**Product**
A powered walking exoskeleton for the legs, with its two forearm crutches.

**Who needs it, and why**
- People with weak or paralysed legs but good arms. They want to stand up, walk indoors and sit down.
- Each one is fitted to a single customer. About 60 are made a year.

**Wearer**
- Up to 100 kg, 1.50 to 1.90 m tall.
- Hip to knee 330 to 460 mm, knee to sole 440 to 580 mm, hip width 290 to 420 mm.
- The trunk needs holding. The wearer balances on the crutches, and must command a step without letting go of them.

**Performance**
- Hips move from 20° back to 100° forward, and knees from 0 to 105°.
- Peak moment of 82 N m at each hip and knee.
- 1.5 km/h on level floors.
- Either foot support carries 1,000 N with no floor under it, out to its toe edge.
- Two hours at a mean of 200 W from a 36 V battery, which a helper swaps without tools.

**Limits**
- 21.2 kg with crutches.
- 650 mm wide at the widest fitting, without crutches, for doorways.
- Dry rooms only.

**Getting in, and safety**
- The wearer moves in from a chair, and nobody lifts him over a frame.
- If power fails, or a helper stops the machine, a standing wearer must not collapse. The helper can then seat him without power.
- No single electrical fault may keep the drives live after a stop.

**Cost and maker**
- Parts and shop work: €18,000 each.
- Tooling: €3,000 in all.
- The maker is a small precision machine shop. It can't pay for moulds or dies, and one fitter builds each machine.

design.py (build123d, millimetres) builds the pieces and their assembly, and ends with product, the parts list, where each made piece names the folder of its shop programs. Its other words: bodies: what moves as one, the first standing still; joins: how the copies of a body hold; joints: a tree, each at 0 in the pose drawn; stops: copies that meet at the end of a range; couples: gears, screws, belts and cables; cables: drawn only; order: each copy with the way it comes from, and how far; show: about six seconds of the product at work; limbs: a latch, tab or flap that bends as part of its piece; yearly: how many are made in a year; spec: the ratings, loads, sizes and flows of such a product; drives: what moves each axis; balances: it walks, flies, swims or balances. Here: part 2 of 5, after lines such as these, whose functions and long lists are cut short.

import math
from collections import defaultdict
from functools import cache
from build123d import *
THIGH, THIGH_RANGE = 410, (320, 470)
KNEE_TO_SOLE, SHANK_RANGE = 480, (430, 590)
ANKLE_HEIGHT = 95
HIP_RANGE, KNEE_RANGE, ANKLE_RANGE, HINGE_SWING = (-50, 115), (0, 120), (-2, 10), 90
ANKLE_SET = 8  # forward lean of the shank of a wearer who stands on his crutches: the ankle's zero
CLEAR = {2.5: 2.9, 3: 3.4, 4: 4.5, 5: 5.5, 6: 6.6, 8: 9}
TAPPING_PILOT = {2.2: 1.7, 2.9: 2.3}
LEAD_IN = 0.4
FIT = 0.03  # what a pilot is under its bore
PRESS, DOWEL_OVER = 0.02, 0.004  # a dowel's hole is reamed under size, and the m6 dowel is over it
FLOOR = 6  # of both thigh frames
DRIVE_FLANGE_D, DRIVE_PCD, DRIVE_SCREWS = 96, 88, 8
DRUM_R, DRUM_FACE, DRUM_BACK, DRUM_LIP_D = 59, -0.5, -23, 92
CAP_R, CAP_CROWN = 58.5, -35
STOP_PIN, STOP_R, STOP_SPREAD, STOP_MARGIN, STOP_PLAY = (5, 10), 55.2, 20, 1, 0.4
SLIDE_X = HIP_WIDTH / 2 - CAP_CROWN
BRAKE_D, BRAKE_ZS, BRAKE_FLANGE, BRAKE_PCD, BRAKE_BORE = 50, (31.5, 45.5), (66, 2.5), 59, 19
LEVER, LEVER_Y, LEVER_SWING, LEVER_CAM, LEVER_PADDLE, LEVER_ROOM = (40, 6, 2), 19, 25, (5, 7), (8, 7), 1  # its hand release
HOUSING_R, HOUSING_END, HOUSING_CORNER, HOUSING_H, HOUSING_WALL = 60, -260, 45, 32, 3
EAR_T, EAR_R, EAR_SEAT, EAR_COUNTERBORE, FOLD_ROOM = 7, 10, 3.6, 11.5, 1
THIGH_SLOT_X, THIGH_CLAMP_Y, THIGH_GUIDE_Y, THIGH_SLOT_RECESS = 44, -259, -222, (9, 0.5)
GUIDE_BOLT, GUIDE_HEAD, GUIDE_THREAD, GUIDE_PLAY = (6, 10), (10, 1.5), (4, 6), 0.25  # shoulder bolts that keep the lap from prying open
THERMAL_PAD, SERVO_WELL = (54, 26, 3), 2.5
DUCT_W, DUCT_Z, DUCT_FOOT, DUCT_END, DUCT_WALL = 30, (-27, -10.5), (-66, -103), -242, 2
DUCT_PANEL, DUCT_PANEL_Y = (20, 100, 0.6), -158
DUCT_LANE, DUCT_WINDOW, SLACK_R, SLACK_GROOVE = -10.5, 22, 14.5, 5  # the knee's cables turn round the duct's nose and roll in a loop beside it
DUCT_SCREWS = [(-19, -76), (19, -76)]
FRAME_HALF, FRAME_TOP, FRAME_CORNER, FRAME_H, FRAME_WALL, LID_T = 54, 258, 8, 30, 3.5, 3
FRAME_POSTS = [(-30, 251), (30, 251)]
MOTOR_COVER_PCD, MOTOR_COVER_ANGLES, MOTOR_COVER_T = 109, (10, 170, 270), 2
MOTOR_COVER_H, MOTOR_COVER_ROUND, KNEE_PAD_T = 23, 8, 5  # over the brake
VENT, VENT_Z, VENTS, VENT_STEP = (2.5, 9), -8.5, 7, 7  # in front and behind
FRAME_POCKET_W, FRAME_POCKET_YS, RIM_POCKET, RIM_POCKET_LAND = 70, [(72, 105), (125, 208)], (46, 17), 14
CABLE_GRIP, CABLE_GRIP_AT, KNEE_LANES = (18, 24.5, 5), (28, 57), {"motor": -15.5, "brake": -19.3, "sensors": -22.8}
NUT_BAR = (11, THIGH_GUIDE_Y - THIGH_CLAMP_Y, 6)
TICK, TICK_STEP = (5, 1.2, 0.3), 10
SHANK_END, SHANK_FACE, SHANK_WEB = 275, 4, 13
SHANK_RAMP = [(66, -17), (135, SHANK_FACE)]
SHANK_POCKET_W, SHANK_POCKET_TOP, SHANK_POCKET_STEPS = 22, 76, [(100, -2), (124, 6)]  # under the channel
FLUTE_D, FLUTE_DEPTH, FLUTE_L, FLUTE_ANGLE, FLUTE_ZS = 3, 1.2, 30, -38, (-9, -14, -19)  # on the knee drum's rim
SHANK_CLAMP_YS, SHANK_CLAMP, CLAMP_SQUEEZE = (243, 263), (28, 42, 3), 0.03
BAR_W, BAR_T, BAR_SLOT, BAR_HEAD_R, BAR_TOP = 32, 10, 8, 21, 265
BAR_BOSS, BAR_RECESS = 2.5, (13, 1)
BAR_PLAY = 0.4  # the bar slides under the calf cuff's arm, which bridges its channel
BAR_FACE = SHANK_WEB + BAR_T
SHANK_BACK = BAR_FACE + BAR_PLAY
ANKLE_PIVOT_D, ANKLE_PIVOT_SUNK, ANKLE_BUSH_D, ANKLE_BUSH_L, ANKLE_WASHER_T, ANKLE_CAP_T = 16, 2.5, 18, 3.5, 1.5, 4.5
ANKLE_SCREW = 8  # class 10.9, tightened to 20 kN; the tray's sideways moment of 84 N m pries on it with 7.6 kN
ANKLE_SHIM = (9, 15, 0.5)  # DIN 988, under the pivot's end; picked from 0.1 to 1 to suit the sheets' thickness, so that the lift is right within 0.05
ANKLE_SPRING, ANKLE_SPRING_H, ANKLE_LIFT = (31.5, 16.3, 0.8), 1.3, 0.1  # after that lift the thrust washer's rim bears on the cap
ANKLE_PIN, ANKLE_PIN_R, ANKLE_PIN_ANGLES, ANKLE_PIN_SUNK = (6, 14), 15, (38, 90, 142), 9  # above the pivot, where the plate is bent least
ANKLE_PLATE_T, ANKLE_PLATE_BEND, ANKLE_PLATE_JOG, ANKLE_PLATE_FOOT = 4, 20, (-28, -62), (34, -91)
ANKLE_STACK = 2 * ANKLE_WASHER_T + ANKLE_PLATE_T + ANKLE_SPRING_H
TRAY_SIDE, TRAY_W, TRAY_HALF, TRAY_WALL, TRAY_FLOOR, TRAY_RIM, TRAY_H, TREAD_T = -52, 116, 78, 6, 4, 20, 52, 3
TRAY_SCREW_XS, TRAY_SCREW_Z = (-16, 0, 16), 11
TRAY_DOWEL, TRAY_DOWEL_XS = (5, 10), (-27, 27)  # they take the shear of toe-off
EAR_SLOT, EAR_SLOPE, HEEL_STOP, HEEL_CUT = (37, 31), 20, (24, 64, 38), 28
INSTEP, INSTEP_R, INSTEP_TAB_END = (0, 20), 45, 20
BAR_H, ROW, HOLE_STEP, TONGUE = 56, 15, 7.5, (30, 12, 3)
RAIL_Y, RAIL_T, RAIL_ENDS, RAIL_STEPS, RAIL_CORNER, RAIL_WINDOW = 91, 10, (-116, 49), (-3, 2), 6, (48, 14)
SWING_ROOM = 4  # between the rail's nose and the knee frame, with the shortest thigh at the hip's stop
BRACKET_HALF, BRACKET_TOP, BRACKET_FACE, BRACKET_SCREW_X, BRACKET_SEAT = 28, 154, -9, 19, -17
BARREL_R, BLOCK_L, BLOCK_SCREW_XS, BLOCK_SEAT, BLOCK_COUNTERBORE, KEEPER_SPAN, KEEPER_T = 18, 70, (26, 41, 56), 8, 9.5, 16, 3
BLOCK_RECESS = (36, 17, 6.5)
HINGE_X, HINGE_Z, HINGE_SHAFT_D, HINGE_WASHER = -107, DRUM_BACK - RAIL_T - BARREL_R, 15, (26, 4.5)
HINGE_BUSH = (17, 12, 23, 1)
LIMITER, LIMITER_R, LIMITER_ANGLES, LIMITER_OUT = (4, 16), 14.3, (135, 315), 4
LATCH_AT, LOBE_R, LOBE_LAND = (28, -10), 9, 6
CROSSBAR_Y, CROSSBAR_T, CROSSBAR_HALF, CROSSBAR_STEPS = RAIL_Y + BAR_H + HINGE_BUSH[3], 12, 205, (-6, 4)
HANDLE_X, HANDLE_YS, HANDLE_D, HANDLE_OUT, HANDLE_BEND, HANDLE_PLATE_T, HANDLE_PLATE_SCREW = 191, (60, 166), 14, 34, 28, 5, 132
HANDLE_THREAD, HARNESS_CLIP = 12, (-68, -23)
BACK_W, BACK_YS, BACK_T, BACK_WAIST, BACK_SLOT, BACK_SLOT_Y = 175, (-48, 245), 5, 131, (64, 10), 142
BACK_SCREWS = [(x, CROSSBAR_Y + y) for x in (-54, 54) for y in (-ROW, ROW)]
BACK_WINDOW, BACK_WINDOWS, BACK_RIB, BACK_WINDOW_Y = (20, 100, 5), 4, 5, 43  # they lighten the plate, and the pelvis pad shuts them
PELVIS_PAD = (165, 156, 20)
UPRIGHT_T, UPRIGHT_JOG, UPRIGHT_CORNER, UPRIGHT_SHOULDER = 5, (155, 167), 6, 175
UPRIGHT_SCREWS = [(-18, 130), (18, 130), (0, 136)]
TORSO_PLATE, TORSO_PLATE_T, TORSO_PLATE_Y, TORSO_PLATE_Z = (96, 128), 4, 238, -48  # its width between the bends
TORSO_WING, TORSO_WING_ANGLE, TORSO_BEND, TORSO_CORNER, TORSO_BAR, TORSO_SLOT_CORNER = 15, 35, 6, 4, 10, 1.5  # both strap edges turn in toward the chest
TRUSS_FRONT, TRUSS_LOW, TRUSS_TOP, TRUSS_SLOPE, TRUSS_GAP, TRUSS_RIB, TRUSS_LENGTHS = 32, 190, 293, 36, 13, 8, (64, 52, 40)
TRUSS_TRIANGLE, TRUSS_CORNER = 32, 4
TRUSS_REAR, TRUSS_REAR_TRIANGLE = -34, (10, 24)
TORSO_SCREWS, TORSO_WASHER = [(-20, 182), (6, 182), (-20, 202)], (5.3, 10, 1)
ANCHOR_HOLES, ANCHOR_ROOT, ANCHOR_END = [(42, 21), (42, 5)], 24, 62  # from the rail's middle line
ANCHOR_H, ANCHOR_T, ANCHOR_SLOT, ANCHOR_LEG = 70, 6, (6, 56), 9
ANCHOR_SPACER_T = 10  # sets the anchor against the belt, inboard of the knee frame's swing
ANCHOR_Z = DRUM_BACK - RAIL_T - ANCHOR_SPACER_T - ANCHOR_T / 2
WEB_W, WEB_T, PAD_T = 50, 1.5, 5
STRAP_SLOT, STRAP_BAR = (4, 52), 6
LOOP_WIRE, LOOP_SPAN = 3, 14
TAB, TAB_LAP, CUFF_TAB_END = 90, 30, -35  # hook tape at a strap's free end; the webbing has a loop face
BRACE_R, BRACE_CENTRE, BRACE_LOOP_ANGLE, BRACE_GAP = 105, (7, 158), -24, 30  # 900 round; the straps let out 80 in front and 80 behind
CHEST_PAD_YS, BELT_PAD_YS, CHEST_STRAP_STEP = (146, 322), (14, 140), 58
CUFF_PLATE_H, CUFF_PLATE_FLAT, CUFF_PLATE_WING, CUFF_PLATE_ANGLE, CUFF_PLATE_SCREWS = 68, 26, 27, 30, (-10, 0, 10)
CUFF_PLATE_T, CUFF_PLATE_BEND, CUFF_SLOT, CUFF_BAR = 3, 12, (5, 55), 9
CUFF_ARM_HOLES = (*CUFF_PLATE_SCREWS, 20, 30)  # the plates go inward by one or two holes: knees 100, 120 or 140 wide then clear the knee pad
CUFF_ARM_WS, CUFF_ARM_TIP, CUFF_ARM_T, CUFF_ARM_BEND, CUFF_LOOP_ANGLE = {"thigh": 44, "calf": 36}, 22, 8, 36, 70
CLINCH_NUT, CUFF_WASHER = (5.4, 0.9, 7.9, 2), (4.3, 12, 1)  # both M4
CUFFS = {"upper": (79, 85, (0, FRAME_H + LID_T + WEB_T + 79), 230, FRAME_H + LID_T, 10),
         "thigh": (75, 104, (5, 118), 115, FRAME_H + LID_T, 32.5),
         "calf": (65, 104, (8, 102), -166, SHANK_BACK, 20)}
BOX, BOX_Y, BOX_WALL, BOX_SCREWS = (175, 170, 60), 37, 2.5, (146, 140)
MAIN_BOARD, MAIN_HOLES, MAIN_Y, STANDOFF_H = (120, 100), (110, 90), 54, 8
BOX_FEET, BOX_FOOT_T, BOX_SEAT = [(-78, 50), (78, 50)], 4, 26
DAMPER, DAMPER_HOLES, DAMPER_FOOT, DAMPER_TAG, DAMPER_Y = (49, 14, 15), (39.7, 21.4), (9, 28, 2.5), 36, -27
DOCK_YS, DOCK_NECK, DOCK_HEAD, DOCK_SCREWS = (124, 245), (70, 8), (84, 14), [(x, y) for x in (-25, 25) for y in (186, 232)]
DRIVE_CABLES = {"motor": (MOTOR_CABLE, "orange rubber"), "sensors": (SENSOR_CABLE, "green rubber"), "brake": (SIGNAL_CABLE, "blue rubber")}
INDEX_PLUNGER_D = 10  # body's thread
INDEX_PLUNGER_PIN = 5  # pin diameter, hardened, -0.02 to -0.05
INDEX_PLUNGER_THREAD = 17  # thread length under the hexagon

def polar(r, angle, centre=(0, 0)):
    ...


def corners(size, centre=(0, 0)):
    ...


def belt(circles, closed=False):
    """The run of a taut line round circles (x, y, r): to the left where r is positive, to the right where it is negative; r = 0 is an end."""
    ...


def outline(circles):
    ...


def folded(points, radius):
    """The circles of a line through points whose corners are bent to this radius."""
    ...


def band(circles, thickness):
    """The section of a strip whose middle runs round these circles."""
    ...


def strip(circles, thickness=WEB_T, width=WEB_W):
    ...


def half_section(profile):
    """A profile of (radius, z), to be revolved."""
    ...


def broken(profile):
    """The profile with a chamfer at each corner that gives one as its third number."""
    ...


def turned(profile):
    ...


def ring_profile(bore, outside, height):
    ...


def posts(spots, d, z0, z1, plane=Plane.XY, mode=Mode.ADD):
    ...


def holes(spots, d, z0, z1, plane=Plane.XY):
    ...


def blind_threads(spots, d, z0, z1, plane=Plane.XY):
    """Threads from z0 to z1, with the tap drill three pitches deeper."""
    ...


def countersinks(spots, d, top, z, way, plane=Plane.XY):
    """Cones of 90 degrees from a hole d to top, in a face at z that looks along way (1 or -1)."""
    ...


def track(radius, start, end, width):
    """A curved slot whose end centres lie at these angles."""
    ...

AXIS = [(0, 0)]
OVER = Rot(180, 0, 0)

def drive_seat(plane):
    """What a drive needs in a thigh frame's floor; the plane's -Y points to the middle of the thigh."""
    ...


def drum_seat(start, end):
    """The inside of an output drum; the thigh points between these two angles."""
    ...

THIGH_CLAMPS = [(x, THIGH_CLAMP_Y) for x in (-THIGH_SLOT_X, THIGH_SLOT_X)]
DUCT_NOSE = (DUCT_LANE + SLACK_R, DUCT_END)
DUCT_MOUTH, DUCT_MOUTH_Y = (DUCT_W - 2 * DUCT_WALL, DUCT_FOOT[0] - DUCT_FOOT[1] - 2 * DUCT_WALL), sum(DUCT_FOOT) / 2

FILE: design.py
def make_cable_duct():
    depth, foot = DUCT_Z[1] - DUCT_Z[0], DUCT_Z[1] - DUCT_WALL - 1
    with BuildPart() as duct:
        with BuildSketch(Plane.XY.offset(DUCT_Z[0])):
            with Locations((0, (DUCT_FOOT[0] + DUCT_END) / 2)):
                Rectangle(DUCT_W, DUCT_FOOT[0] - DUCT_END)
        extrude(amount=depth)
        fillet(duct.edges().group_by(Axis.Z)[0].filter_by(Axis.Y), 1.5)
        with BuildSketch():  # foot
            with Locations((0, DUCT_MOUTH_Y)):
                Rectangle(DUCT_W, DUCT_FOOT[0] - DUCT_FOOT[1])
            with Locations((0, DUCT_SCREWS[0][1])):
                SlotCenterToCenter(2 * DUCT_SCREWS[1][0], 8)
        extrude(amount=foot)
        with BuildSketch(Plane.XZ.offset(DUCT_WALL - DUCT_FOOT[0])):
            with Locations((0, sum(DUCT_Z) / 2)):
                Rectangle(DUCT_MOUTH[0], depth - 2 * DUCT_WALL)
        extrude(amount=-DUCT_END, mode=Mode.SUBTRACT)
        with BuildSketch():
            with Locations((0, DUCT_MOUTH_Y)):
                Rectangle(*DUCT_MOUTH)
        extrude(amount=foot, mode=Mode.SUBTRACT)
        with BuildSketch(Plane.XY.offset(DUCT_Z[0])):  # nose
            with Locations(DUCT_NOSE):
                Circle(DUCT_NOSE[0] + DUCT_W / 2)
                Rectangle(2 * DUCT_W, DUCT_W, align=(Align.CENTER, Align.MIN), mode=Mode.SUBTRACT)
        extrude(amount=depth)
        with BuildSketch(Plane.XY.offset(DUCT_Z[0])):  # its groove and a window for the plugs, which the frame's lid covers
            with Locations(DUCT_NOSE):
                Circle(SLACK_R + SLACK_GROOVE / 2)
                Circle(SLACK_R - SLACK_GROOVE / 2, mode=Mode.SUBTRACT)
                Rectangle(2 * DUCT_W, DUCT_W, align=(Align.CENTER, Align.MIN), mode=Mode.SUBTRACT)
            with Locations((0, DUCT_END)):
                Rectangle(DUCT_MOUTH[0], DUCT_WINDOW, align=(Align.CENTER, Align.MIN))
        extrude(amount=depth - DUCT_WALL, mode=Mode.SUBTRACT)
        with BuildSketch(Plane.XY.offset(DUCT_Z[0])):  # sunk panel
            with Locations((0, DUCT_PANEL_Y)):
                RectangleRounded(*DUCT_PANEL[:2], 2)
        extrude(amount=DUCT_PANEL[2], mode=Mode.SUBTRACT)
        holes(DUCT_SCREWS, TAPPING_PILOT[2.9], 0, foot)
    return duct.part


def make_thermal_pad():
    with BuildPart() as pad:
        with BuildSketch():
            RectangleRounded(*THERMAL_PAD[:2], 2)
        extrude(amount=THERMAL_PAD[2])
    return pad.part


FRAME_WAISTS = [(66, 40, -17), (-45, 44.3, -4)]  # in front, and behind where the bent shank comes
THIGH_SLOT_YS = (THIGH_RANGE[0] + THIGH_CLAMP_Y, THIGH_RANGE[1] + THIGH_GUIDE_Y)
MOTOR_COVER_SCREWS = [polar(MOTOR_COVER_PCD / 2, a) for a in MOTOR_COVER_ANGLES]
ARM_SCREWS = {name: [(way * CUFFS[name][5], CUFFS[name][3]) for way in (-1, 1)] for name in ("thigh", "calf")}
UPPER_CUFF_NUTS = [(0, CUFFS["upper"][3] + k * CUFFS["upper"][5]) for k in (-5, -3, -1, 1)]
UPPER_CUFF_SCREWS = UPPER_CUFF_NUTS[-2:]
FRAME_SHOULDER = FRAME_HALF - FRAME_CORNER, FRAME_TOP - FRAME_CORNER


def frame_outline():
    x, y = FRAME_SHOULDER
    return outline([(0, 0, DRUM_R), FRAME_WAISTS[0], (FRAME_HALF - 10, 61, 10), (x, y, FRAME_CORNER), (-x, y, FRAME_CORNER), (6 - FRAME_HALF, 60.5, 6), FRAME_WAISTS[1]])


def motor_room(inset=0):
    return outline([(0, 0, 45 - inset), (0, 40, 18 - inset)])


@cache
def make_knee_frame_right():
    r = FRAME_HALF - FRAME_WALL - THIGH_SLOT_X
    low, high = THIGH_SLOT_YS[0] + 0.3, FRAME_TOP - FRAME_WALL - r
    front, rear = [(x, y, radius - FRAME_WALL) for x, y, radius in FRAME_WAISTS]
    slots, travel = [(way * THIGH_SLOT_X, sum(THIGH_SLOT_YS) / 2) for way in (-1, 1)], THIGH_SLOT_YS[1] - THIGH_SLOT_YS[0]
    with BuildPart() as frame:
        extrude(frame_outline(), FRAME_H, dir=(0, 0, -1))
        with BuildSketch(Plane.XY.offset(-FLOOR)) as room:
            add(outline([(0, 0, DRIVE_FLANGE_D / 2 + 2), front, (THIGH_SLOT_X, low, r), (THIGH_SLOT_X, high, r), (-THIGH_SLOT_X, high, r), (-THIGH_SLOT_X, low, r), rear]))
            for start, end in zip(MOTOR_COVER_ANGLES[1:], (MOTOR_COVER_ANGLES[2], MOTOR_COVER_ANGLES[0] + 360)):  # the rim is thinner between the cover's screws
                add(track(RIM_POCKET[0], start + RIM_POCKET_LAND, end - RIM_POCKET_LAND, RIM_POCKET[1]))
            with Locations(*ARM_SCREWS["thigh"]):
                Circle(5, mode=Mode.SUBTRACT)
            add(outline([(*post, 5) for post in FRAME_POSTS]), mode=Mode.SUBTRACT)
            fillet([v for v in room.vertices() if v.Y > high + r - 0.1 and FRAME_POSTS[1][0] < abs(v.X) < THIGH_SLOT_X - r], 3.5)
        extrude(amount=-FRAME_H, mode=Mode.SUBTRACT)
        with BuildSketch(Plane.XY.offset(-FLOOR)):  # lightening pockets
            for start, end in FRAME_POCKET_YS:
                with Locations((0, (start + end) / 2)):
                    RectangleRounded(FRAME_POCKET_W, end - start, 8)
        extrude(amount=FLOOR / 2, mode=Mode.SUBTRACT)
        with BuildSketch():  # mouth for the cable duct and its foot
            with Locations((0, FRAME_TOP)):
                RectangleRounded(48, 2 * (FRAME_TOP - THIGH_RANGE[0] - DUCT_FOOT[1] + 1), 7)
            with Locations(*slots):
                SlotOverall(travel + GUIDE_BOLT[0], GUIDE_BOLT[0] + 0.2, rotation=90)
        extrude(amount=-FRAME_H, mode=Mode.SUBTRACT)
        with BuildSketch():  # the slots' sunk borders
            with Locations(*slots):
                SlotCenterToCenter(travel, THIGH_SLOT_RECESS[0], rotation=90)
        extrude(amount=-THIGH_SLOT_RECESS[1], mode=Mode.SUBTRACT)
        with BuildSketch():  # length scale, read at the housing's lower edge
            with Locations(*[(10 - THIGH_SLOT_X, length + HOUSING_END) for length in range(THIGH_RANGE[0], THIGH_RANGE[1] + 1, TICK_STEP)]):
                SlotOverall(*TICK[:2])
        extrude(amount=-TICK[2], mode=Mode.SUBTRACT)
        drive_seat(Plane(OVER))
        blind_threads(FRAME_POSTS + ARM_SCREWS["thigh"], 4, -FRAME_H, 10.5 - FRAME_H)
        blind_threads(MOTOR_COVER_SCREWS, 3, -FRAME_H, 6 - FRAME_H)
    return frame.part


def make_knee_frame_left():
    return mirror(make_knee_frame_right(), Plane.YZ)


def make_frame_lid():
    with BuildPart() as lid:
        with BuildSketch():
            add(frame_outline())
            add(motor_room(), mode=Mode.SUBTRACT)
        extrude(amount=LID_T / 2, both=True)
        holes(FRAME_POSTS + ARM_SCREWS["thigh"], CLEAR[4], -LID_T, LID_T)
        holes(MOTOR_COVER_SCREWS, CLEAR[3], -LID_T, LID_T)
        holes(UPPER_CUFF_NUTS, CLINCH_NUT[0], -LID_T, LID_T)
    return lid.part


def make_motor_cover():
    (length, width, thickness), pivot = LEVER, (0, -LEVER_Y)
    hub, shut, released = [(*spot, width / 2 + LEVER_ROOM) for spot in (pivot, polar(length + width, LEVER_SWING - 90, pivot), polar(length + width, -90, pivot))]
    under = FRAME_H + LID_T - BRAKE_ZS[1] + LEVER_ROOM
    over = under - thickness - 2 * LEVER_ROOM
    with BuildPart() as cover:
        posts(AXIS, 2 * CAP_R, 0, -MOTOR_COVER_T)
        extrude(motor_room(-MOTOR_COVER_T), MOTOR_COVER_H, dir=(0, 0, -1))
        fillet(cover.edges().group_by(Axis.Z)[0], MOTOR_COVER_ROUND)
        with BuildPart(mode=Mode.SUBTRACT) as room:
            extrude(motor_room(), MOTOR_COVER_H - MOTOR_COVER_T, dir=(0, 0, -1))
            fillet(room.edges().group_by(Axis.Z)[0], MOTOR_COVER_ROUND - MOTOR_COVER_T)
        holes(MOTOR_COVER_SCREWS, CLEAR[3], 0, -MOTOR_COVER_T)
        with BuildSketch(Plane.XY.offset(under)):  # slot in which the brake's lever swings
            add(outline([hub, released, shut]))
        extrude(amount=over - under, mode=Mode.SUBTRACT)
        with BuildSketch():  # notch by which the cover goes on over it
            add(outline([hub, shut]))
        extrude(amount=over, mode=Mode.SUBTRACT)
        with Locations(*[Pos(0, 0, VENT_Z) * Rot(0, 0, (k - VENTS // 2) * VENT_STEP) for k in range(VENTS)]):
            Box(2 * CAP_R, *VENT, mode=Mode.SUBTRACT)
    return cover.part


def make_knee_pad():
    """Keeps the motor cover's hard, warm face off the wearer's knee."""
    with BuildPart() as pad:
        extrude(motor_room(MOTOR_COVER_ROUND - MOTOR_COVER_T), KNEE_PAD_T, dir=(0, 0, 1))
    return pad.part


def make_cable_grip():
    """The lid squeezes it onto the knee's three cables, at the fixed end of their slack."""
    with BuildPart() as grip:
        with BuildSketch():
            with Locations((0, -FLOOR)):
                Rectangle(*CABLE_GRIP[:2], align=(Align.CENTER, Align.MAX))
            with Locations((0, KNEE_LANES["motor"])):
                Rectangle(1.5, CABLE_GRIP[1], align=(Align.CENTER, Align.MAX), mode=Mode.SUBTRACT)
            for kind, z in KNEE_LANES.items():
                with Locations((0, z)):
                    Circle(DRIVE_CABLES[kind][0] / 2, mode=Mode.SUBTRACT)
        extrude(amount=CABLE_GRIP[2] / 2, both=True)
    return grip.part


def make_nut_bar():
    width, length, thickness = NUT_BAR
    with BuildPart() as bar:
        with BuildSketch():
            with Locations((0, length / 2)):
                SlotCenterToCenter(length, width, rotation=90)
        extrude(amount=thickness)
        holes(AXIS, 6, 0, thickness)
        holes([(0, length)], GUIDE_THREAD[0], 0, thickness)
    return bar.part


# ---- Shank, ankle and foot
CHANNEL_TOP = SHANK_RANGE[0] - ANKLE_HEIGHT - BAR_TOP
SHANK_CLAMPS = [(0, y) for y in SHANK_CLAMP_YS]
ANKLE_PINS = [polar(ANKLE_PIN_R, a) for a in ANKLE_PIN_ANGLES]  # they share the 78 N m of a wearer who stands on the tray's toe edge
SHANK_CROWN = folded([SHANK_RAMP[0], SHANK_RAMP[1], (SHANK_END + 1, SHANK_FACE)], 60)
FLUTE_PLANE = Plane(polar(DRUM_R + FLUTE_D / 2 - FLUTE_DEPTH, FLUTE_ANGLE), x_dir=(0, 0, 1), z_dir=polar(1, FLUTE_ANGLE + 90))


def folded_up(x, y):
    """A point of the thigh housing as the shank sees it, with the thigh at its shortest and the knee bent to its stop."""
    spot = Vector(x, -y - THIGH_RANGE[0]).rotate(Axis.Z, -KNEE_RANGE[1] - STOP_MARGIN)
    return spot.X, spot.Y


@cache
def make_shank_right():
    """Drawn as the knee drive sees it: +Y points to the foot, +Z to the wearer's leg."""
    corner = folded_up(HOUSING_CORNER - HOUSING_R, HOUSING_END + HOUSING_CORNER)
    rear_ear, front_ear = [(*folded_up(*spot), EAR_R + FOLD_ROOM) for spot in THIGH_CLAMPS]
    with BuildPart() as shank:
        with BuildSketch(Plane.XY.offset(DRUM_FACE)):  # neck
            add(outline([(0, 0, DRUM_R), (175, 130, -150), (0, 150, 24), (-175, 130, -150), (*corner, -HOUSING_CORNER - FOLD_ROOM)]))
        extrude(amount=SHANK_RAMP[0][1] - DRUM_FACE)
        with BuildSketch():  # room for the housing's ear
            add(outline([rear_ear, (*folded_up(-HOUSING_R - 15, -210), 1), front_ear, (0, 0, -DRUM_R)]))
        extrude(amount=-EAR_T - FOLD_ROOM, mode=Mode.SUBTRACT)
        with BuildSketch(Plane.XY.offset(DRUM_FACE)):  # beam
            add(outline([(12, 68, 6), (-75, 125, 100), (17, SHANK_END - 4, 4), (-17, SHANK_END - 4, 4), (75, 125, 100), (-12, 68, 6)]))
        extrude(amount=SHANK_BACK - DRUM_FACE)
        with BuildSketch(Plane.YZ):  # the outer face sweeps in below the drum
            with BuildLine():
                add(belt(SHANK_CROWN))
                Polyline(SHANK_CROWN[-1][:2], (SHANK_END + 1, DRUM_BACK), (SHANK_RAMP[0][0], DRUM_BACK), SHANK_RAMP[0])
            make_face()
        extrude(amount=DRUM_R, both=True, mode=Mode.SUBTRACT)
        posts(AXIS, 2 * DRUM_R, DRUM_BACK, DRUM_FACE)
        with BuildSketch(Plane.XY.offset(SHANK_WEB)):  # channel for the ankle bar
            with Locations((0, SHANK_END)):
                RectangleRounded(BAR_W + 0.2, 2 * (SHANK_END - CHANNEL_TOP), 7)
        extrude(amount=BAR_T + BAR_PLAY, mode=Mode.SUBTRACT)
        fillet([edge for edge in shank.edges().filter_by(Axis.Z).group_by(Axis.Y)[-1] if abs(edge.center().X) < BAR_W / 2 + LEAD_IN], 2 * LEAD_IN)  # leads the bar in
        for end, floor in SHANK_POCKET_STEPS:
            with BuildSketch(Plane.XY.offset(floor)):
                with Locations((0, (SHANK_POCKET_TOP + end) / 2)):
                    RectangleRounded(SHANK_POCKET_W, end - SHANK_POCKET_TOP, 8.5)
            extrude(amount=SHANK_WEB - floor, mode=Mode.SUBTRACT)
        holes([(z, 0) for z in FLUTE_ZS], FLUTE_D, -FLUTE_L / 2, FLUTE_L / 2, FLUTE_PLANE)
        drum_seat(-90 - KNEE_RANGE[1], -90 - KNEE_RANGE[0])
        holes(SHANK_CLAMPS, 6, SHANK_FACE, SHANK_WEB)
        blind_threads([(x, -y) for x, y in ARM_SCREWS["calf"]], 4, SHANK_BACK, SHANK_BACK - 9.5)
    return shank.part


def make_shank_left():
    return mirror(make_shank_right(), Plane.YZ)


def make_ankle_bar():
    """Its inner face lies on z = 0."""
    low, high = BAR_HEAD_R + 7, SHANK_RANGE[1] - ANKLE_HEIGHT - SHANK_CLAMP_YS[0] + 3
    x, boss = BAR_W / 2, BAR_T + BAR_BOSS
    with BuildPart() as bar:
        with BuildSketch():
            add(outline([(0, 0, BAR_HEAD_R), (x + 30, 26, -30), (x - 8, BAR_TOP - 8, 8), (8 - x, BAR_TOP - 8, 8), (-x - 30, 26, -30)]))
            with Locations((0, (low + high) / 2)):
                SlotOverall(high - low, BAR_SLOT, rotation=90, mode=Mode.SUBTRACT)
        extrude(amount=BAR_T)
        posts(AXIS, 2 * BAR_HEAD_R - 1, BAR_T, boss)
        with BuildSketch(Plane.XY.offset(BAR_T)):  # the slot's sunk border
            with Locations((0, (low + high) / 2)):
                SlotCenterToCenter(high - low - BAR_SLOT, BAR_RECESS[0], rotation=90)
        extrude(amount=-BAR_RECESS[1], mode=Mode.SUBTRACT)
        with BuildSketch(Plane.XY.offset(BAR_T)):  # length scale, read at the shank's end
            with Locations(*[(11, length - ANKLE_HEIGHT - SHANK_END) for length in range(SHANK_RANGE[0], SHANK_RANGE[1] + 1, TICK_STEP)]):
                SlotOverall(*TICK[:2])
        extrude(amount=-TICK[2], mode=Mode.SUBTRACT)
        holes(AXIS, ANKLE_PIVOT_D, 0, ANKLE_PIVOT_SUNK)
        holes(AXIS, ANKLE_SCREW, 0, boss)
        holes(ANKLE_PINS, ANKLE_PIN[0] - PRESS, 0, ANKLE_PIN_SUNK + 0.6)
    return bar.part


def make_shank_clamp():
    with BuildPart() as plate:
        with BuildSketch():
            with Locations((0, sum(SHANK_CLAMP_YS) / 2)):
                RectangleRounded(*SHANK_CLAMP[:2], 6)
        extrude(amount=SHANK_CLAMP[2])
        holes(SHANK_CLAMPS, CLEAR[6], 0, SHANK_CLAMP[2])
    return plate.part


ANKLE_BUSH_PROFILE = ring_profile(ANKLE_PIVOT_D, ANKLE_BUSH_D - FIT, ANKLE_BUSH_L)
ANKLE_JOURNAL_R, ANKLE_JOURNAL_L = ANKLE_PIVOT_D / 2 - 0.02, ANKLE_STACK + ANKLE_PIVOT_SUNK - ANKLE_SHIM[2]
ANKLE_CAP_PROFILE = broken([  # cap and pivot in one, so that the plate's sideways moment passes between the rims of its two washers
    (0, -ANKLE_CAP_T), (BAR_HEAD_R, -ANKLE_CAP_T, 1.5), (BAR_HEAD_R, 0), (ANKLE_JOURNAL_R, 0), (ANKLE_JOURNAL_R, ANKLE_JOURNAL_L, LEAD_IN), (0, ANKLE_JOURNAL_L)])
WASHER_BORE, SPRING_ROOM, THRUST_RIM = ANKLE_PIVOT_D + 0.5, ANKLE_SPRING[0] + 1, ANKLE_WASHER_T + ANKLE_SPRING_H - ANKLE_LIFT
THRUST_WASHER_PROFILE = [(WASHER_BORE / 2, 0), (BAR_HEAD_R, 0), (BAR_HEAD_R, THRUST_RIM), (SPRING_ROOM / 2, THRUST_RIM), (SPRING_ROOM / 2, ANKLE_WASHER_T), (WASHER_BORE / 2, ANKLE_WASHER_T)]


def make_ankle_bush():
    return turned(ANKLE_BUSH_PROFILE)


def make_ankle_cap():
    with BuildPart() as cap:
        revolve(half_section(ANKLE_CAP_PROFILE), Axis.Z)
        holes(AXIS, CLEAR[ANKLE_SCREW], -ANKLE_CAP_T, ANKLE_JOURNAL_L)
    return cap.part


def make_friction_washer():
    with BuildPart() as washer:
        revolve(half_section(ring_profile(WASHER_BORE, 2 * BAR_HEAD_R, ANKLE_WASHER_T)), Axis.Z)
        holes(ANKLE_PINS, ANKLE_PIN[0] + 0.3, 0, ANKLE_WASHER_T)
    return washer.part


def make_thrust_washer():
    return turned(THRUST_WASHER_PROFILE)


ANKLE_PLATE_Z = -BAR_FACE - ANKLE_WASHER_T - ANKLE_PLATE_T / 2
ANKLE_PLATE_RUN = folded([(BAR_HEAD_R + 1, ANKLE_PLATE_Z), (ANKLE_PLATE_JOG[0], ANKLE_PLATE_Z), (ANKLE_PLATE_JOG[1], TRAY_SIDE + ANKLE_PLATE_T / 2),
                          (ANKLE_PLATE_FOOT[1] - 1, TRAY_SIDE + ANKLE_PLATE_T / 2)], ANKLE_PLATE_BEND + ANKLE_PLATE_T / 2)
ANKLE_PLATE_SCREWS, ANKLE_PLATE_DOWELS = ([(x, TREAD_T + TRAY_SCREW_Z - ANKLE_HEIGHT) for x in xs] for xs in (TRAY_SCREW_XS, TRAY_DOWEL_XS))


@cache
def make_ankle_plate_right():
    """The stop slots are milled in one set-up with the bush's hole, so that all three pins meet their ends together."""
    x, y = ANKLE_PLATE_FOOT[0] - 4, ANKLE_PLATE_FOOT[1] + 4
    play = 0.3
    spare = math.degrees(play / 2 / ANKLE_PIN_R)
    with BuildPart() as plate:
        with BuildSketch(Plane.YZ):
            add(band(ANKLE_PLATE_RUN, ANKLE_PLATE_T))
        extrude(amount=ANKLE_PLATE_FOOT[0] + 1, both=True)
        with BuildSketch():
            add(outline([(0, 0, BAR_HEAD_R), (-x, -73, 4), (-x, y, 4), (x, y, 4), (x, -73, 4)]))
            Circle(ANKLE_BUSH_D / 2, mode=Mode.SUBTRACT)
            for a in ANKLE_PIN_ANGLES:
                add(track(ANKLE_PIN_R, a - ANKLE_SET + ANKLE_RANGE[0] + spare, a - ANKLE_SET + ANKLE_RANGE[1] - spare, ANKLE_PIN[0] + play), mode=Mode.SUBTRACT)
        extrude(amount=TRAY_SIDE - 1, mode=Mode.INTERSECT)
        holes(ANKLE_PLATE_SCREWS, CLEAR[6], TRAY_SIDE, 0)
        holes(ANKLE_PLATE_DOWELS, TRAY_DOWEL[0], TRAY_SIDE, 0)
    return plate.part


def make_ankle_plate_left():
    return mirror(make_ankle_plate_right(), Plane.YZ)


def sole_outline(inset=0, toe=TRAY_HALF):
    half = TRAY_W / 2 - inset
    return outline([(TRAY_W / 2 - TRAY_HALF, 0, half), (toe - 3, 3 - half, 3), (toe - 3, half - 3, 3)])


def make_foot_tray():
    """Z up from its underside. It fits either foot."""
    ear_top = [polar(reach, -EAR_SLOPE, polar(8, 90 - EAR_SLOPE, EAR_SLOT)) for reach in (-35, 45)]
    with BuildPart() as tray:
        extrude(sole_outline(), TRAY_H, dir=(0, 0, 1))
        with BuildSketch(Plane.XY.offset(TRAY_FLOOR)):
            add(sole_outline(TRAY_WALL, TRAY_HALF + 10))
        extrude(amount=TRAY_H, mode=Mode.SUBTRACT)
        with BuildSketch(Plane.XZ) as gap:  # low rim between heel stop and ears, the ears' slope and their strap slots
            Polygon((-58, TRAY_H + 9), (-58, TRAY_RIM), (ear_top[0][0] - 3, TRAY_RIM), *ear_top, (ear_top[1][0], TRAY_H + 9), align=None)
            fillet(gap.vertices(), 6)
            with Locations(EAR_SLOT):
                SlotCenterToCenter(WEB_W, STRAP_SLOT[0] + 0.5, rotation=-EAR_SLOPE)
        extrude(amount=TRAY_W, both=True, mode=Mode.SUBTRACT)
        stem, head, under = HEEL_STOP
        with BuildSketch(Plane.YZ.offset(-TRAY_HALF)):  # the heel stop is a T
            with Locations(*[(way * (stem + TRAY_W) / 2, (TRAY_RIM + under) / 2) for way in (-1, 1)]):
                RectangleRounded(TRAY_W, under - TRAY_RIM, 7)
            with Locations(*[(way * (head + TRAY_W) / 2, TRAY_H) for way in (-1, 1)]):
                Rectangle(TRAY_W, TRAY_H)
        extrude(amount=HEEL_CUT, mode=Mode.SUBTRACT)
        holes([(x, TRAY_SCREW_Z) for x in TRAY_SCREW_XS], 6, -TRAY_W, TRAY_W, Plane.XZ)
        holes([(x, TRAY_SCREW_Z) for x in TRAY_DOWEL_XS], TRAY_DOWEL[0] - PRESS, -TRAY_W, TRAY_W, Plane.XZ)
        with BuildSketch(Plane.XY.offset(TRAY_FLOOR)):  # grooves that grip the heel
            with Locations((-22, 0)):
                with GridLocations(9, 0, 6, 1):
                    SlotOverall(60, 5, rotation=90)
        extrude(amount=-1, mode=Mode.SUBTRACT)
    return tray.part


def make_tread():
    with BuildPart() as tread:
        extrude(sole_outline(1, TRAY_HALF - 1), TREAD_T, dir=(0, 0, 1))
    return tread.part


# ---- Waist
def rows(middle, steps):
    """Two rows of tapped holes for a hinge block's screws over its steps of adjustment."""
    return [(middle + k * HOLE_STEP, y) for k in range(steps[0] - 2, steps[1] + 3) for y in (-ROW, ROW)]


def tongue_slot(middle, steps):
    with BuildSketch(mode=Mode.PRIVATE) as slot:
        with Locations((middle + sum(steps) * HOLE_STEP / 2, 0)):
            SlotOverall((steps[1] - steps[0]) * HOLE_STEP + TONGUE[0] + 1, TONGUE[1] + 0.1)
    return slot.sketch


BRACKET_SCREWS = [(x, y) for x in (-BRACKET_SCREW_X, 0, BRACKET_SCREW_X) for y in (-ROW, ROW)]
BLOCK_SCREWS = [(x, z) for x in BLOCK_SCREW_XS for z in (-ROW, ROW)]
TONGUE_X = BLOCK_SCREW_XS[1]
KEEPER_SCREWS = [(-KEEPER_SPAN / 2, 0), (KEEPER_SPAN / 2, 0)]
PLUNGER_AT = (-LATCH_AT[1], -LATCH_AT[0])
LIMITERS = [polar(LIMITER_R, a) for a in LIMITER_ANGLES]

@cache
def make_hip_bracket_right():
    screws = [(x, RAIL_Y + y) for x, y in BRACKET_SCREWS]
    with BuildPart() as bracket:
        with BuildSketch(Plane.XY.offset(DRUM_BACK)):
            add(outline([(0, 0, DRUM_R), (BRACKET_HALF + 40, 74, -40), (0, BRACKET_TOP - BRACKET_HALF, BRACKET_HALF), (-BRACKET_HALF - 40, 74, -40)]))
        extrude(amount=BRACKET_FACE - DRUM_BACK)
        posts(AXIS, 2 * DRUM_R, DRUM_BACK, DRUM_FACE)
        drum_seat(-90 + HIP_RANGE[0], -90 + HIP_RANGE[1])
        holes(screws, CLEAR[5], DRUM_BACK, BRACKET_FACE)
        holes(screws, 10, BRACKET_SEAT, BRACKET_FACE)
        blind_threads(UPRIGHT_SCREWS, 5, DRUM_BACK, DRUM_BACK + 8.5)
    return bracket.part


def make_hip_bracket_left():
    return mirror(make_hip_bracket_right(), Plane.YZ)


def rail_nose():
    """The hollow that takes the knee frame's corner, and the two corners of the nose above the frame's front edge."""
    stop, hollow, x = HIP_RANGE[1] + STOP_MARGIN, FRAME_CORNER + SWING_ROOM, RAIL_ENDS[1] - RAIL_CORNER
    corner = (Vector(FRAME_SHOULDER) - Vector(0, THIGH_RANGE[0])).rotate(Axis.Z, stop) - Vector(0, RAIL_Y)
    x0, y0 = polar(hollow + RAIL_CORNER, stop, (corner.X, corner.Y))
    return [(corner.X, corner.Y, -hollow), (x, y0 + (x - x0) * math.tan(math.radians(stop - 90)), RAIL_CORNER), (x, BAR_H / 2 - RAIL_CORNER, RAIL_CORNER)]


def make_depth_rail():
    rear, y = RAIL_ENDS[0] + RAIL_CORNER, BAR_H / 2 - RAIL_CORNER
    with BuildPart() as rail:
        with BuildSketch():
            add(outline([(rear, y, RAIL_CORNER), (rear, -y, RAIL_CORNER), (BRACKET_HALF - RAIL_CORNER, -y, RAIL_CORNER), *rail_nose()]))
            SlotOverall(*RAIL_WINDOW, mode=Mode.SUBTRACT)
            add(tongue_slot(HINGE_X + TONGUE_X, RAIL_STEPS), mode=Mode.SUBTRACT)
        extrude(amount=RAIL_T / 2, both=True)
        holes(rows(HINGE_X + TONGUE_X, RAIL_STEPS) + BRACKET_SCREWS, 5, -RAIL_T, RAIL_T)
        holes(ANCHOR_HOLES, CLEAR[5], -RAIL_T, RAIL_T)
        holes([HARNESS_CLIP], 4, -RAIL_T, RAIL_T)
    return rail.part


def make_crossbar():
    middle = SLIDE_X + HINGE_Z - TONGUE_X
    with BuildPart() as bar:
        with BuildSketch():
            RectangleRounded(2 * CROSSBAR_HALF, BAR_H, 6)
            SlotOverall(90, 22, mode=Mode.SUBTRACT)
            for turn in (0, 180):
                add(tongue_slot(middle, CROSSBAR_STEPS), rotation=turn, mode=Mode.SUBTRACT)
        extrude(amount=CROSSBAR_T)
        holes([(x, y - CROSSBAR_Y) for x, y in BACK_SCREWS], 6, 0, CROSSBAR_T)
        for way in (-1, 1):
            holes([(way * x, y) for x, y in rows(middle, CROSSBAR_STEPS) + [(HANDLE_X, HANDLE_PLATE_SCREW - CROSSBAR_Y)]], 5, 0, CROSSBAR_T)
            holes([(way * HANDLE_X, HANDLE_YS[1] - CROSSBAR_Y)], CLEAR[5], 0, CROSSBAR_T)
            holes([(way * HANDLE_X, HANDLE_YS[1] - CROSSBAR_Y)], 10, 0, CROSSBAR_T / 2)
    return bar.part


def hinge_block(lobe, lobe_height):
    """A barrel about Z with a wedge along X that is screwed on by its +Y face; the other block lies at -Z."""
    wedge = [(0, 0, BARREL_R), (BLOCK_L - 4, BARREL_R - 4, 4)]
    with BuildPart() as block:
        with BuildSketch(Plane.XY.offset(-BAR_H / 2)) as foot:  # lobe for the latch
            add(outline(wedge))
            add(outline(lobe))
            fillet([v for v in foot.vertices() if v.Y < BARREL_R - LOBE_R and all(outline(c).outer_wire().distance_to(v) < 1e-4 for c in (wedge, lobe))], 7)
        extrude(amount=lobe_height)
        extrude(outline(wedge), BAR_H / 2, both=True)
        with BuildSketch(Plane.XZ.offset(-BARREL_R)):
            with Locations((TONGUE_X, 0)):
                SlotOverall(*TONGUE[:2])
        extrude(amount=-TONGUE[2])
        holes(BLOCK_SCREWS, CLEAR[5], -BARREL_R, 0, Plane.XZ)
        holes(BLOCK_SCREWS, BLOCK_COUNTERBORE, -BLOCK_SEAT, BARREL_R, Plane.XZ)
        with BuildSketch(Plane.XZ.offset(-BLOCK_SEAT)):  # recess between the rows of screws
            with Locations((TONGUE_X, 0)):
                RectangleRounded(*BLOCK_RECESS)
        extrude(amount=2 * BARREL_R, mode=Mode.SUBTRACT)
        holes([(TONGUE_X + x, z) for x, z in KEEPER_SCREWS], 4, -BARREL_R - TONGUE[2], -BLOCK_SEAT, Plane.XZ)
    return block.part


@cache
def make_waist_block_right():
    with BuildPart() as block:
        add(hinge_block([(PLUNGER_AT[0] / 2, 0, LOBE_R), (*PLUNGER_AT, LOBE_R)], INDEX_PLUNGER_THREAD))
        holes(AXIS, HINGE_SHAFT_D, -BAR_H, BAR_H)
        holes([PLUNGER_AT], INDEX_PLUNGER_D, -BAR_H, 0)  # M10 x 1
        holes(LIMITERS, LIMITER[0] - PRESS, -BAR_H / 2, LIMITER[1] - LIMITER_OUT + 1 - BAR_H / 2)
    return block.part


def make_waist_block_left():
    return mirror(make_waist_block_right(), Plane.YZ)


@cache
def make_leg_block_right():
    """Its lobe lies under the plunger all through the swing, so that the pin drops in by itself as the waist shuts."""
    play, opened = 0.3, Vector(LATCH_AT).rotate(Axis.Z, -HINGE_SWING)
    spare = math.degrees(play / 2 / LIMITER_R)
    with BuildPart() as block:
        add(hinge_block([(0, 0, LOBE_R), (opened.X, opened.Y, LOBE_R), (0, 0, opened.length + LOBE_LAND), (*LATCH_AT, LOBE_R), (LATCH_AT[0] / 2, 0, LOBE_R)], 7))
        holes(AXIS, HINGE_BUSH[0], -BAR_H, BAR_H)
        holes([LATCH_AT], INDEX_PLUNGER_PIN + 0.1, -BAR_H / 2, 4.5 - BAR_H / 2)
        with BuildSketch(Plane.XY.offset(-BAR_H / 2)):  # the limiters' grooves
            for a in LIMITER_ANGLES:
                add(track(LIMITER_R, a - HINGE_SWING + spare, a - spare, LIMITER[0] + play))
        extrude(amount=LIMITER_OUT - 0.5, mode=Mode.SUBTRACT)
    return block.part


def make_leg_block_left():
    return mirror(make_leg_block_right(), Plane.YZ)


HINGE_SHAFT_L, HINGE_THREAD = 2 * (BAR_H + HINGE_BUSH[3]) + 0.2, 13.5
HINGE_SHAFT_PROFILE = broken([(0, 0), (HINGE_SHAFT_D / 2 - 0.02, 0, LEAD_IN), (HINGE_SHAFT_D / 2 - 0.02, HINGE_SHAFT_L, LEAD_IN), (0, HINGE_SHAFT_L)])
HINGE_WASHER_PROFILE = broken([  # with the countersink of an M6 screw to ISO 10642
    (CLEAR[6] / 2, 0), (HINGE_WASHER[0] / 2, 0), (HINGE_WASHER[0] / 2, HINGE_WASHER[1], 1.5), (6.72, HINGE_WASHER[1]), (CLEAR[6] / 2, HINGE_WASHER[1] - 6.72 + CLEAR[6] / 2)])


def make_hinge_shaft():
    with BuildPart() as shaft:
        revolve(half_section(HINGE_SHAFT_PROFILE), Axis.Z)
        blind_threads(AXIS, 6, 0, HINGE_THREAD)
        blind_threads(AXIS, 6, HINGE_SHAFT_L, HINGE_SHAFT_L - HINGE_THREAD)
    return shaft.part


def make_hinge_washer():
    return turned(HINGE_WASHER_PROFILE)


def make_keeper():
    """Keeps a block's tongue in its slot while the six screws are out."""
    with BuildPart() as keeper:
        with BuildSketch():
            SlotOverall(TONGUE[0], TONGUE[1] + 8)
        extrude(amount=KEEPER_T)
        holes(KEEPER_SCREWS, CLEAR[4], 0, KEEPER_T)
    return keeper.part


def make_handle():
    low, high = HANDLE_YS
    with BuildPart() as handle:
        with BuildLine(Plane.YZ):
            FilletPolyline((low, 0), (low, HANDLE_OUT), (high, HANDLE_OUT), (high, 0), radius=HANDLE_BEND)
        with BuildSketch():
            with Locations((0, low)):
                Circle(HANDLE_D / 2)
        sweep()
        blind_threads([(0, y) for y in HANDLE_YS], 5, 0, HANDLE_THREAD)
    return handle.part


def make_handle_plate():
    with BuildPart() as plate:
        with BuildSketch():
            with Locations((0, sum(HANDLE_YS) / 2)):
                SlotCenterToCenter(HANDLE_YS[1] - HANDLE_YS[0], 22, rotation=90)
        extrude(amount=HANDLE_PLATE_T)
        holes([(0, y) for y in (*HANDLE_YS, HANDLE_PLATE_SCREW)], CLEAR[5], 0, HANDLE_PLATE_T)
        countersinks([(0, HANDLE_YS[0])], CLEAR[5], 11.2, 0, -1)
    return plate.part


BOX_HOLES, STANDOFFS = corners(BOX_SCREWS, (0, BOX_Y)), corners(MAIN_HOLES, (0, MAIN_Y))
DAMPER_SCREWS = corners(DAMPER_HOLES, (0, DAMPER_Y))[::3]


def make_back_plate():
    """Its waist clears the keepers at the narrowest setting."""
    x, waist, (low, high) = BACK_W / 2, BACK_WAIST / 2 + 20, BACK_YS
    with BuildPart() as plate:
        with BuildSketch():
            add(outline([(x - 25, low + 25, 25), (x - 15, 112, 15), (waist, CROSSBAR_Y, -20), (50, 172, 15), (35, high - 15, 15),
                         (-35, high - 15, 15), (-50, 172, 15), (-waist, CROSSBAR_Y, -20), (15 - x, 112, 15), (25 - x, low + 25, 25)]))
            with Locations((0, BACK_SLOT_Y)):
                SlotOverall(*BACK_SLOT, mode=Mode.SUBTRACT)
            with Locations((0, BACK_WINDOW_Y)):
                with GridLocations(BACK_WINDOW[0] + BACK_RIB, 0, BACK_WINDOWS, 1):
                    RectangleRounded(*BACK_WINDOW, mode=Mode.SUBTRACT)
        extrude(amount=BACK_T)
        holes(BACK_SCREWS, CLEAR[6], 0, BACK_T)
        holes(BOX_HOLES + BOX_FEET + DOCK_SCREWS, 4, 0, BACK_T)
        holes(STANDOFFS + DAMPER_SCREWS, 3, 0, BACK_T)
    return plate.part


def make_pelvis_pad():
    with BuildPart() as pad:
        with BuildSketch():
            RectangleRounded(*PELVIS_PAD[:2], 22)
        extrude(amount=PELVIS_PAD[2])
    return pad.part


TRUSS_RISE = math.tan(math.radians(TRUSS_SLOPE))
UPRIGHT_TOP = UPRIGHT_SHOULDER + 2 * (BRACKET_HALF - UPRIGHT_CORNER) * TRUSS_RISE + UPRIGHT_CORNER
UPRIGHT_RUN = folded([(RAIL_Y + BAR_H / 2 - 1, DRUM_BACK - UPRIGHT_T / 2), (UPRIGHT_JOG[0], DRUM_BACK - UPRIGHT_T / 2),
                      (UPRIGHT_JOG[1], TORSO_PLATE_Z - UPRIGHT_T / 2), (UPRIGHT_TOP + 1, TORSO_PLATE_Z - UPRIGHT_T / 2)], 2 * UPRIGHT_T)


@cache
def make_torso_upright_right():
    """It stands on the rail's edge. Its top slopes with the torso plate's ribs, and ends below the openings."""
    r = UPRIGHT_CORNER
    x, low = BRACKET_HALF - r, RAIL_Y + BAR_H / 2 + r
    with BuildPart() as upright:
        with BuildSketch(Plane.YZ):
            add(band(UPRIGHT_RUN, UPRIGHT_T))
        extrude(amount=BRACKET_HALF + 2, both=True)
        with BuildSketch():
            add(outline([(-x, low, r), (x, low, r), (x, UPRIGHT_SHOULDER, r), (-x, UPRIGHT_TOP - r, r)]))
        extrude(amount=2 * TORSO_PLATE_Z, mode=Mode.INTERSECT)
        holes(UPRIGHT_SCREWS, CLEAR[5], 0, 2 * TORSO_PLATE_Z)
        holes(TORSO_SCREWS, 5, 0, 2 * TORSO_PLATE_Z)
    return upright.part


def make_torso_upright_left():
    return mirror(make_torso_upright_right(), Plane.YZ)


def torso_wing(way, reach):
    """A point on the middle of the torso plate's front (way 1) or rear wing: X forward, Y inward."""
    x, y = polar(reach, TORSO_WING_ANGLE, (TORSO_PLATE[0] / 2, -TORSO_PLATE_Z - TORSO_PLATE_T / 2))
    return way * x, y


CHEST_STRAP_YS = [TORSO_PLATE_Y + way * CHEST_STRAP_STEP / 2 for way in (-1, 1)]
TORSO_PLATE_RUN = folded([torso_wing(-1, TORSO_WING), torso_wing(-1, 0), torso_wing(1, 0), torso_wing(1, TORSO_WING)], TORSO_BEND + TORSO_PLATE_T / 2)
TORSO_SIDE = Plane((0, 0, -TORSO_PLATE_Y), x_dir=(1, 0, 0), z_dir=(0, -1, 0))  # through the hip's axis


@cache
def make_torso_plate_right():
    """An open truss: a frame and three sloping ribs, with two strap slots in each bend. Z up from its middle."""
    step, r = (TRUSS_GAP + TRUSS_RIB) / math.cos(math.radians(TRUSS_SLOPE)), TRUSS_CORNER
    front, rear, top = TRUSS_FRONT - r, TRUSS_REAR + r, TRUSS_TOP - r
    half = TORSO_WING - TORSO_BAR  # of a strap slot, to either side of the bend
    slot = (1.5 * half, STRAP_SLOT[1], TORSO_SLOT_CORNER)
    with BuildPart() as plate:
        add(strip(TORSO_PLATE_RUN, TORSO_PLATE_T, TORSO_PLATE[1]))
        with BuildSketch(TORSO_SIDE):
            for k, length in enumerate(TRUSS_LENGTHS):
                foot = (TRUSS_FRONT - TRUSS_GAP / 2, TRUSS_LOW + k * step)
                SlotCenterPoint(polar(length / 2, 180 - TRUSS_SLOPE, foot), foot, TRUSS_GAP)
            add(outline([(front, top, r), (front - TRUSS_TRIANGLE, top, r), (front, top - TRUSS_TRIANGLE * TRUSS_RISE, r)]))
            add(outline([(rear, top, r), (rear, top - TRUSS_REAR_TRIANGLE[1], r), (rear + TRUSS_REAR_TRIANGLE[0], top, r)]))
        extrude(amount=2 * TORSO_PLATE_Z, mode=Mode.SUBTRACT)
        for way in (-1, 1):
            along = Vector(polar(1, 90 - way * (90 - TORSO_WING_ANGLE)))
            with BuildSketch(Plane(Vector(torso_wing(way, TORSO_WING)), x_dir=along, z_dir=along.cross(Vector(0, 0, 1)))):
                Rectangle(2 * TORSO_CORNER, TORSO_PLATE[1] + 2)  # rounds the wing's corners
                RectangleRounded(TORSO_WING, TORSO_PLATE[1], TORSO_CORNER, align=(Align.MAX, Align.CENTER), mode=Mode.SUBTRACT)
                with Locations(*[(-TORSO_BAR, y - TORSO_PLATE_Y) for y in CHEST_STRAP_YS]):
                    RectangleRounded(*slot, align=(Align.MAX, Align.CENTER))
            extrude(amount=2 * TORSO_PLATE_T, both=True, mode=Mode.SUBTRACT)
            with BuildSketch(TORSO_SIDE):
                with Locations(*[(way * (TORSO_PLATE[0] / 2 - half + slot[0] / 2), y) for y in CHEST_STRAP_YS]):
                    RectangleRounded(*slot)
            extrude(amount=2 * TORSO_PLATE_Z, mode=Mode.SUBTRACT)
        holes(TORSO_SCREWS, CLEAR[5], 0, 2 * TORSO_PLATE_Z, TORSO_SIDE)
    return plate.part


def make_torso_plate_left():
    return mirror(make_torso_plate_right(), Plane.YZ)


def make_belt_anchor():
    r, slot = RAIL_CORNER, ANCHOR_END - STRAP_BAR - ANCHOR_SLOT[0] / 2
    root, leg, end, y = ANCHOR_ROOT + r, slot - ANCHOR_SLOT[0] / 2 - ANCHOR_LEG, ANCHOR_END - r, ANCHOR_H / 2 - r
    with BuildPart() as anchor:
        with BuildSketch():
            add(outline([(root, BAR_H / 2 - r, r), (root, 0, r), (leg + r, -y, r), (end, -y, r), (end, y, r), (leg + r, y, r)]))
            with Locations((slot, 0)):
                SlotOverall(*ANCHOR_SLOT[::-1], rotation=90, mode=Mode.SUBTRACT)
        extrude(amount=ANCHOR_T / 2, both=True)
        holes(ANCHOR_HOLES, 5, -ANCHOR_T, ANCHOR_T)
    return anchor.part


def make_anchor_spacer():
    root = ANCHOR_ROOT + RAIL_CORNER
    with BuildPart() as spacer:
        with BuildSketch():
            add(outline([(root, BAR_H / 2 - RAIL_CORNER, RAIL_CORNER), (root, 0, RAIL_CORNER), *rail_nose()[1:]]))
        extrude(amount=ANCHOR_SPACER_T / 2, both=True)
        holes(ANCHOR_HOLES, CLEAR[5], -ANCHOR_SPACER_T, ANCHOR_SPACER_T)
    return spacer.part


# ---- Brace, cuffs and straps
FOLD = (LOOP_WIRE + WEB_T) / 2  # webbing round a wire or a plate's bar
TAIL = 16


def loop_bars(centre, radius, angle):
    """The two bars of a strap loop that lies on a pad of this radius."""
    reach = radius + WEB_T / 2 + FOLD + 0.2
    return [polar(reach, angle + way * math.degrees(math.asin(LOOP_SPAN / 2 / reach)), centre) for way in (-1, 1)]


def ending(centre, radius, angle, way):
    """The end of a strap that goes round this circle (way 1: anticlockwise) to this angle."""
    return [(*centre, way * radius), (*polar(3, angle + way * 90, polar(radius, angle, centre)), 0)]


def to_loop(centre, radius, angle, way, back, between=0.2):
    """A strap that comes round a pad (way 1: anticlockwise) to its loop, and folds back on itself for so many degrees."""
    bar = loop_bars(centre, radius, angle)[way < 0]
    return [(*centre, way * (radius + WEB_T / 2)), (*bar, -way * FOLD), *ending(centre, radius + 1.5 * WEB_T + between, angle - way * back, -way)]


def tab_arc(radius, length):
    """The angle that so much hook tape covers, on a strap round a pad of this radius."""
    return math.degrees(length / (radius + 1.5 * WEB_T))


def from_bar(edge, heading, turn):
    """A strap's sewn end round the bar at a cuff plate's edge; heading points along the plate to that edge."""
    bar = polar(-CUFF_BAR, heading, edge)
    return [(*polar(TAIL, heading, polar(FOLD, heading + turn * 90, bar)), 0), (*bar, turn * FOLD)]


def from_brace_bar(bar, width, thickness):
    """A strap's sewn end round a bar of this section; its tail lies on the run from there to the brace."""
    fold, reach = (math.hypot(width, thickness) + WEB_T) / 2, Vector(bar) - Vector(BRACE_CENTRE)
    heading = 90 + math.degrees(math.atan2(reach.Y, reach.X) + math.acos((BRACE_R + WEB_T / 2 + fold) / reach.length))
    return [(*polar(fold - WEB_T - 0.2, heading + 90, polar(TAIL + fold, heading, bar)), 0), (*bar, -fold)]


def backward(circles):
    return [(x, y, -r) for x, y, r in reversed(circles)]


def cuff_plate_edge(way):
    return polar(CUFF_PLATE_WING, way * (90 - CUFF_PLATE_ANGLE), (-CUFF_PLATE_T / 2, way * CUFF_PLATE_FLAT))


def round_cuff(name, way):
    """The long strap (way 1) ends on its hook tab; the short one is sewn round the loop."""
    radius = CUFFS[name][0]
    fold = (CUFF_LOOP_ANGLE - CUFF_TAB_END - tab_arc(radius, TAB - TAB_LAP), WEB_T) if way > 0 else (30,)
    return to_loop((0, 0), radius, CUFF_LOOP_ANGLE, way, *fold)


def cuff_strap_run(name, way):
    x, y = cuff_plate_edge(-way)
    return from_bar((x - CUFFS[name][0], y), -way * (90 - CUFF_PLATE_ANGLE), -way) + round_cuff(name, way)


def cuff_pad_run(name):
    middle, (start, end) = CUFFS[name][0] - PAD_T / 2, (CUFF_LOOP_ANGLE - 24, CUFF_LOOP_ANGLE - 38)
    return [(*polar(7, start - 90, polar(middle, start)), 0), (0, 0, middle), (*polar(7, end + 90, polar(middle, end)), 0)]


def cuff_arm_run(name):
    radius, _, (x, y), _, face, span = CUFFS[name]
    rear = x - radius - CUFF_PLATE_T - CUFF_ARM_T / 2
    return folded([(span + 8, face + CUFF_ARM_T / 2), (rear, face + CUFF_ARM_T / 2), (rear, y + CUFF_ARM_HOLES[-1] + 6)], CUFF_ARM_BEND + CUFF_ARM_T / 2)


def foot_strap_run():
    """Sewn round one ear's bar, across the foot, through the other ear and back to its hook tab."""
    inner, outer, y = TRAY_W / 2 - TRAY_WALL, TRAY_W / 2, FOLD - WEB_T / 2
    return [(inner - FOLD, TAIL, 0), (inner, y, FOLD), (outer, y, FOLD), (*INSTEP, INSTEP_R + WEB_T / 2), (-inner, y, -FOLD), (-outer, y, -FOLD),
            *ending(INSTEP, INSTEP_R + 2.5 * WEB_T, INSTEP_TAB_END + tab_arc(INSTEP_R, TAB - TAB_LAP), -1)]


BRACE_FRONT = BRACE_CENTRE[0] + BRACE_R
FAR_CENTRE = (BRACE_CENTRE[0], 2 * SLIDE_X - BRACE_CENTRE[1])  # of the brace's other half
ACROSS_FRONT = [(*BRACE_CENTRE, BRACE_R + WEB_T / 2), *to_loop(FAR_CENTRE, BRACE_R, -BRACE_LOOP_ANGLE, 1, 0, WEB_T)[:-1], (BRACE_FRONT + 2.5 * WEB_T, BRACE_CENTRE[1] + TAB - TAB_LAP, 0)]
AT_TORSO_PLATE = from_brace_bar(torso_wing(1, TORSO_WING - TORSO_BAR / 2), TORSO_BAR, TORSO_PLATE_T)
AT_ANCHOR = from_brace_bar((ANCHOR_END - STRAP_BAR / 2, -ANCHOR_Z), STRAP_BAR, ANCHOR_T)
CUFF_PLATE_RUN = folded([cuff_plate_edge(-1), (-CUFF_PLATE_T / 2, -CUFF_PLATE_FLAT), (-CUFF_PLATE_T / 2, CUFF_PLATE_FLAT), cuff_plate_edge(1)], CUFF_PLATE_BEND + CUFF_PLATE_T / 2)
BRACE_RUN = [(PAD_T / 2 - BRACE_FRONT, SLIDE_X - BRACE_GAP / 2, 0), (-BRACE_CENTRE[0], BRACE_CENTRE[1], BRACE_R - PAD_T / 2), (*BRACE_CENTRE, BRACE_R - PAD_T / 2), (BRACE_FRONT - PAD_T / 2, SLIDE_X - 0.5, 0)]
# The run, thickness and width of each soft piece
SOFT = {
    "Chest pad": (BRACE_RUN, PAD_T, CHEST_PAD_YS[1] - CHEST_PAD_YS[0]),
    "Belt pad": (BRACE_RUN, PAD_T, BELT_PAD_YS[1] - BELT_PAD_YS[0]),
    "Chest tie": (AT_TORSO_PLATE + [(*BRACE_CENTRE, BRACE_R + WEB_T / 2), (BRACE_FRONT + WEB_T / 2, SLIDE_X - BRACE_GAP / 2, 0)], WEB_T, WEB_W),
    "Back strap": (AT_TORSO_PLATE + [(*BRACE_CENTRE, BRACE_R + WEB_T / 2), *ending(FAR_CENTRE, BRACE_R + 2.5 * WEB_T, tab_arc(BRACE_R, TAB_LAP), 1)], WEB_T, WEB_W),
    "Belt tie": (AT_ANCHOR + ACROSS_FRONT, WEB_T, WEB_W),
    "Chest loop strap": (AT_TORSO_PLATE + to_loop(BRACE_CENTRE, BRACE_R, BRACE_LOOP_ANGLE, 1, 21), WEB_T, WEB_W),
    "Belt loop strap": (AT_ANCHOR + to_loop(BRACE_CENTRE, BRACE_R, BRACE_LOOP_ANGLE, 1, 0)[:2] + [(*polar(BRACE_R + 2 * WEB_T, BRACE_LOOP_ANGLE - 15, BRACE_CENTRE), 0)], WEB_T, WEB_W),
    "Front strap": (AT_TORSO_PLATE + ACROSS_FRONT, WEB_T, WEB_W),
    **{f"{name.capitalize()} cuff pad": (cuff_pad_run(name), PAD_T, CUFFS[name][1]) for name in CUFFS},
    **{f"{name.capitalize()} strap": (cuff_strap_run(name, 1), WEB_T, WEB_W) for name in ARM_SCREWS},
    **{f"{name.capitalize()} loop strap": (cuff_strap_run(name, -1), WEB_T, WEB_W) for name in ARM_SCREWS},
    "Upper strap": (backward(round_cuff("upper", -1)) + round_cuff("upper", 1)[1:], WEB_T, WEB_W),
    "Foot strap": (foot_strap_run(), WEB_T, WEB_W),
}
UPPER_CUFF_HOLES = [(0, way * CUFFS["upper"][5]) for way in (-1, 1)]


def make_chest_pad():
    return strip(*SOFT["Chest pad"])


def make_belt_pad():
    return strip(*SOFT["Belt pad"])


def make_chest_tie():
    return strip(*SOFT["Chest tie"])


def make_belt_tie():
    return strip(*SOFT["Belt tie"])


def make_chest_loop_strap():
    return strip(*SOFT["Chest loop strap"])


def make_belt_loop_strap():
    return strip(*SOFT["Belt loop strap"])


def make_front_strap():
    return strip(*SOFT["Front strap"])


def make_back_strap():
    return strip(*SOFT["Back strap"])


def make_thigh_cuff_pad():
    return strip(*SOFT["Thigh cuff pad"])
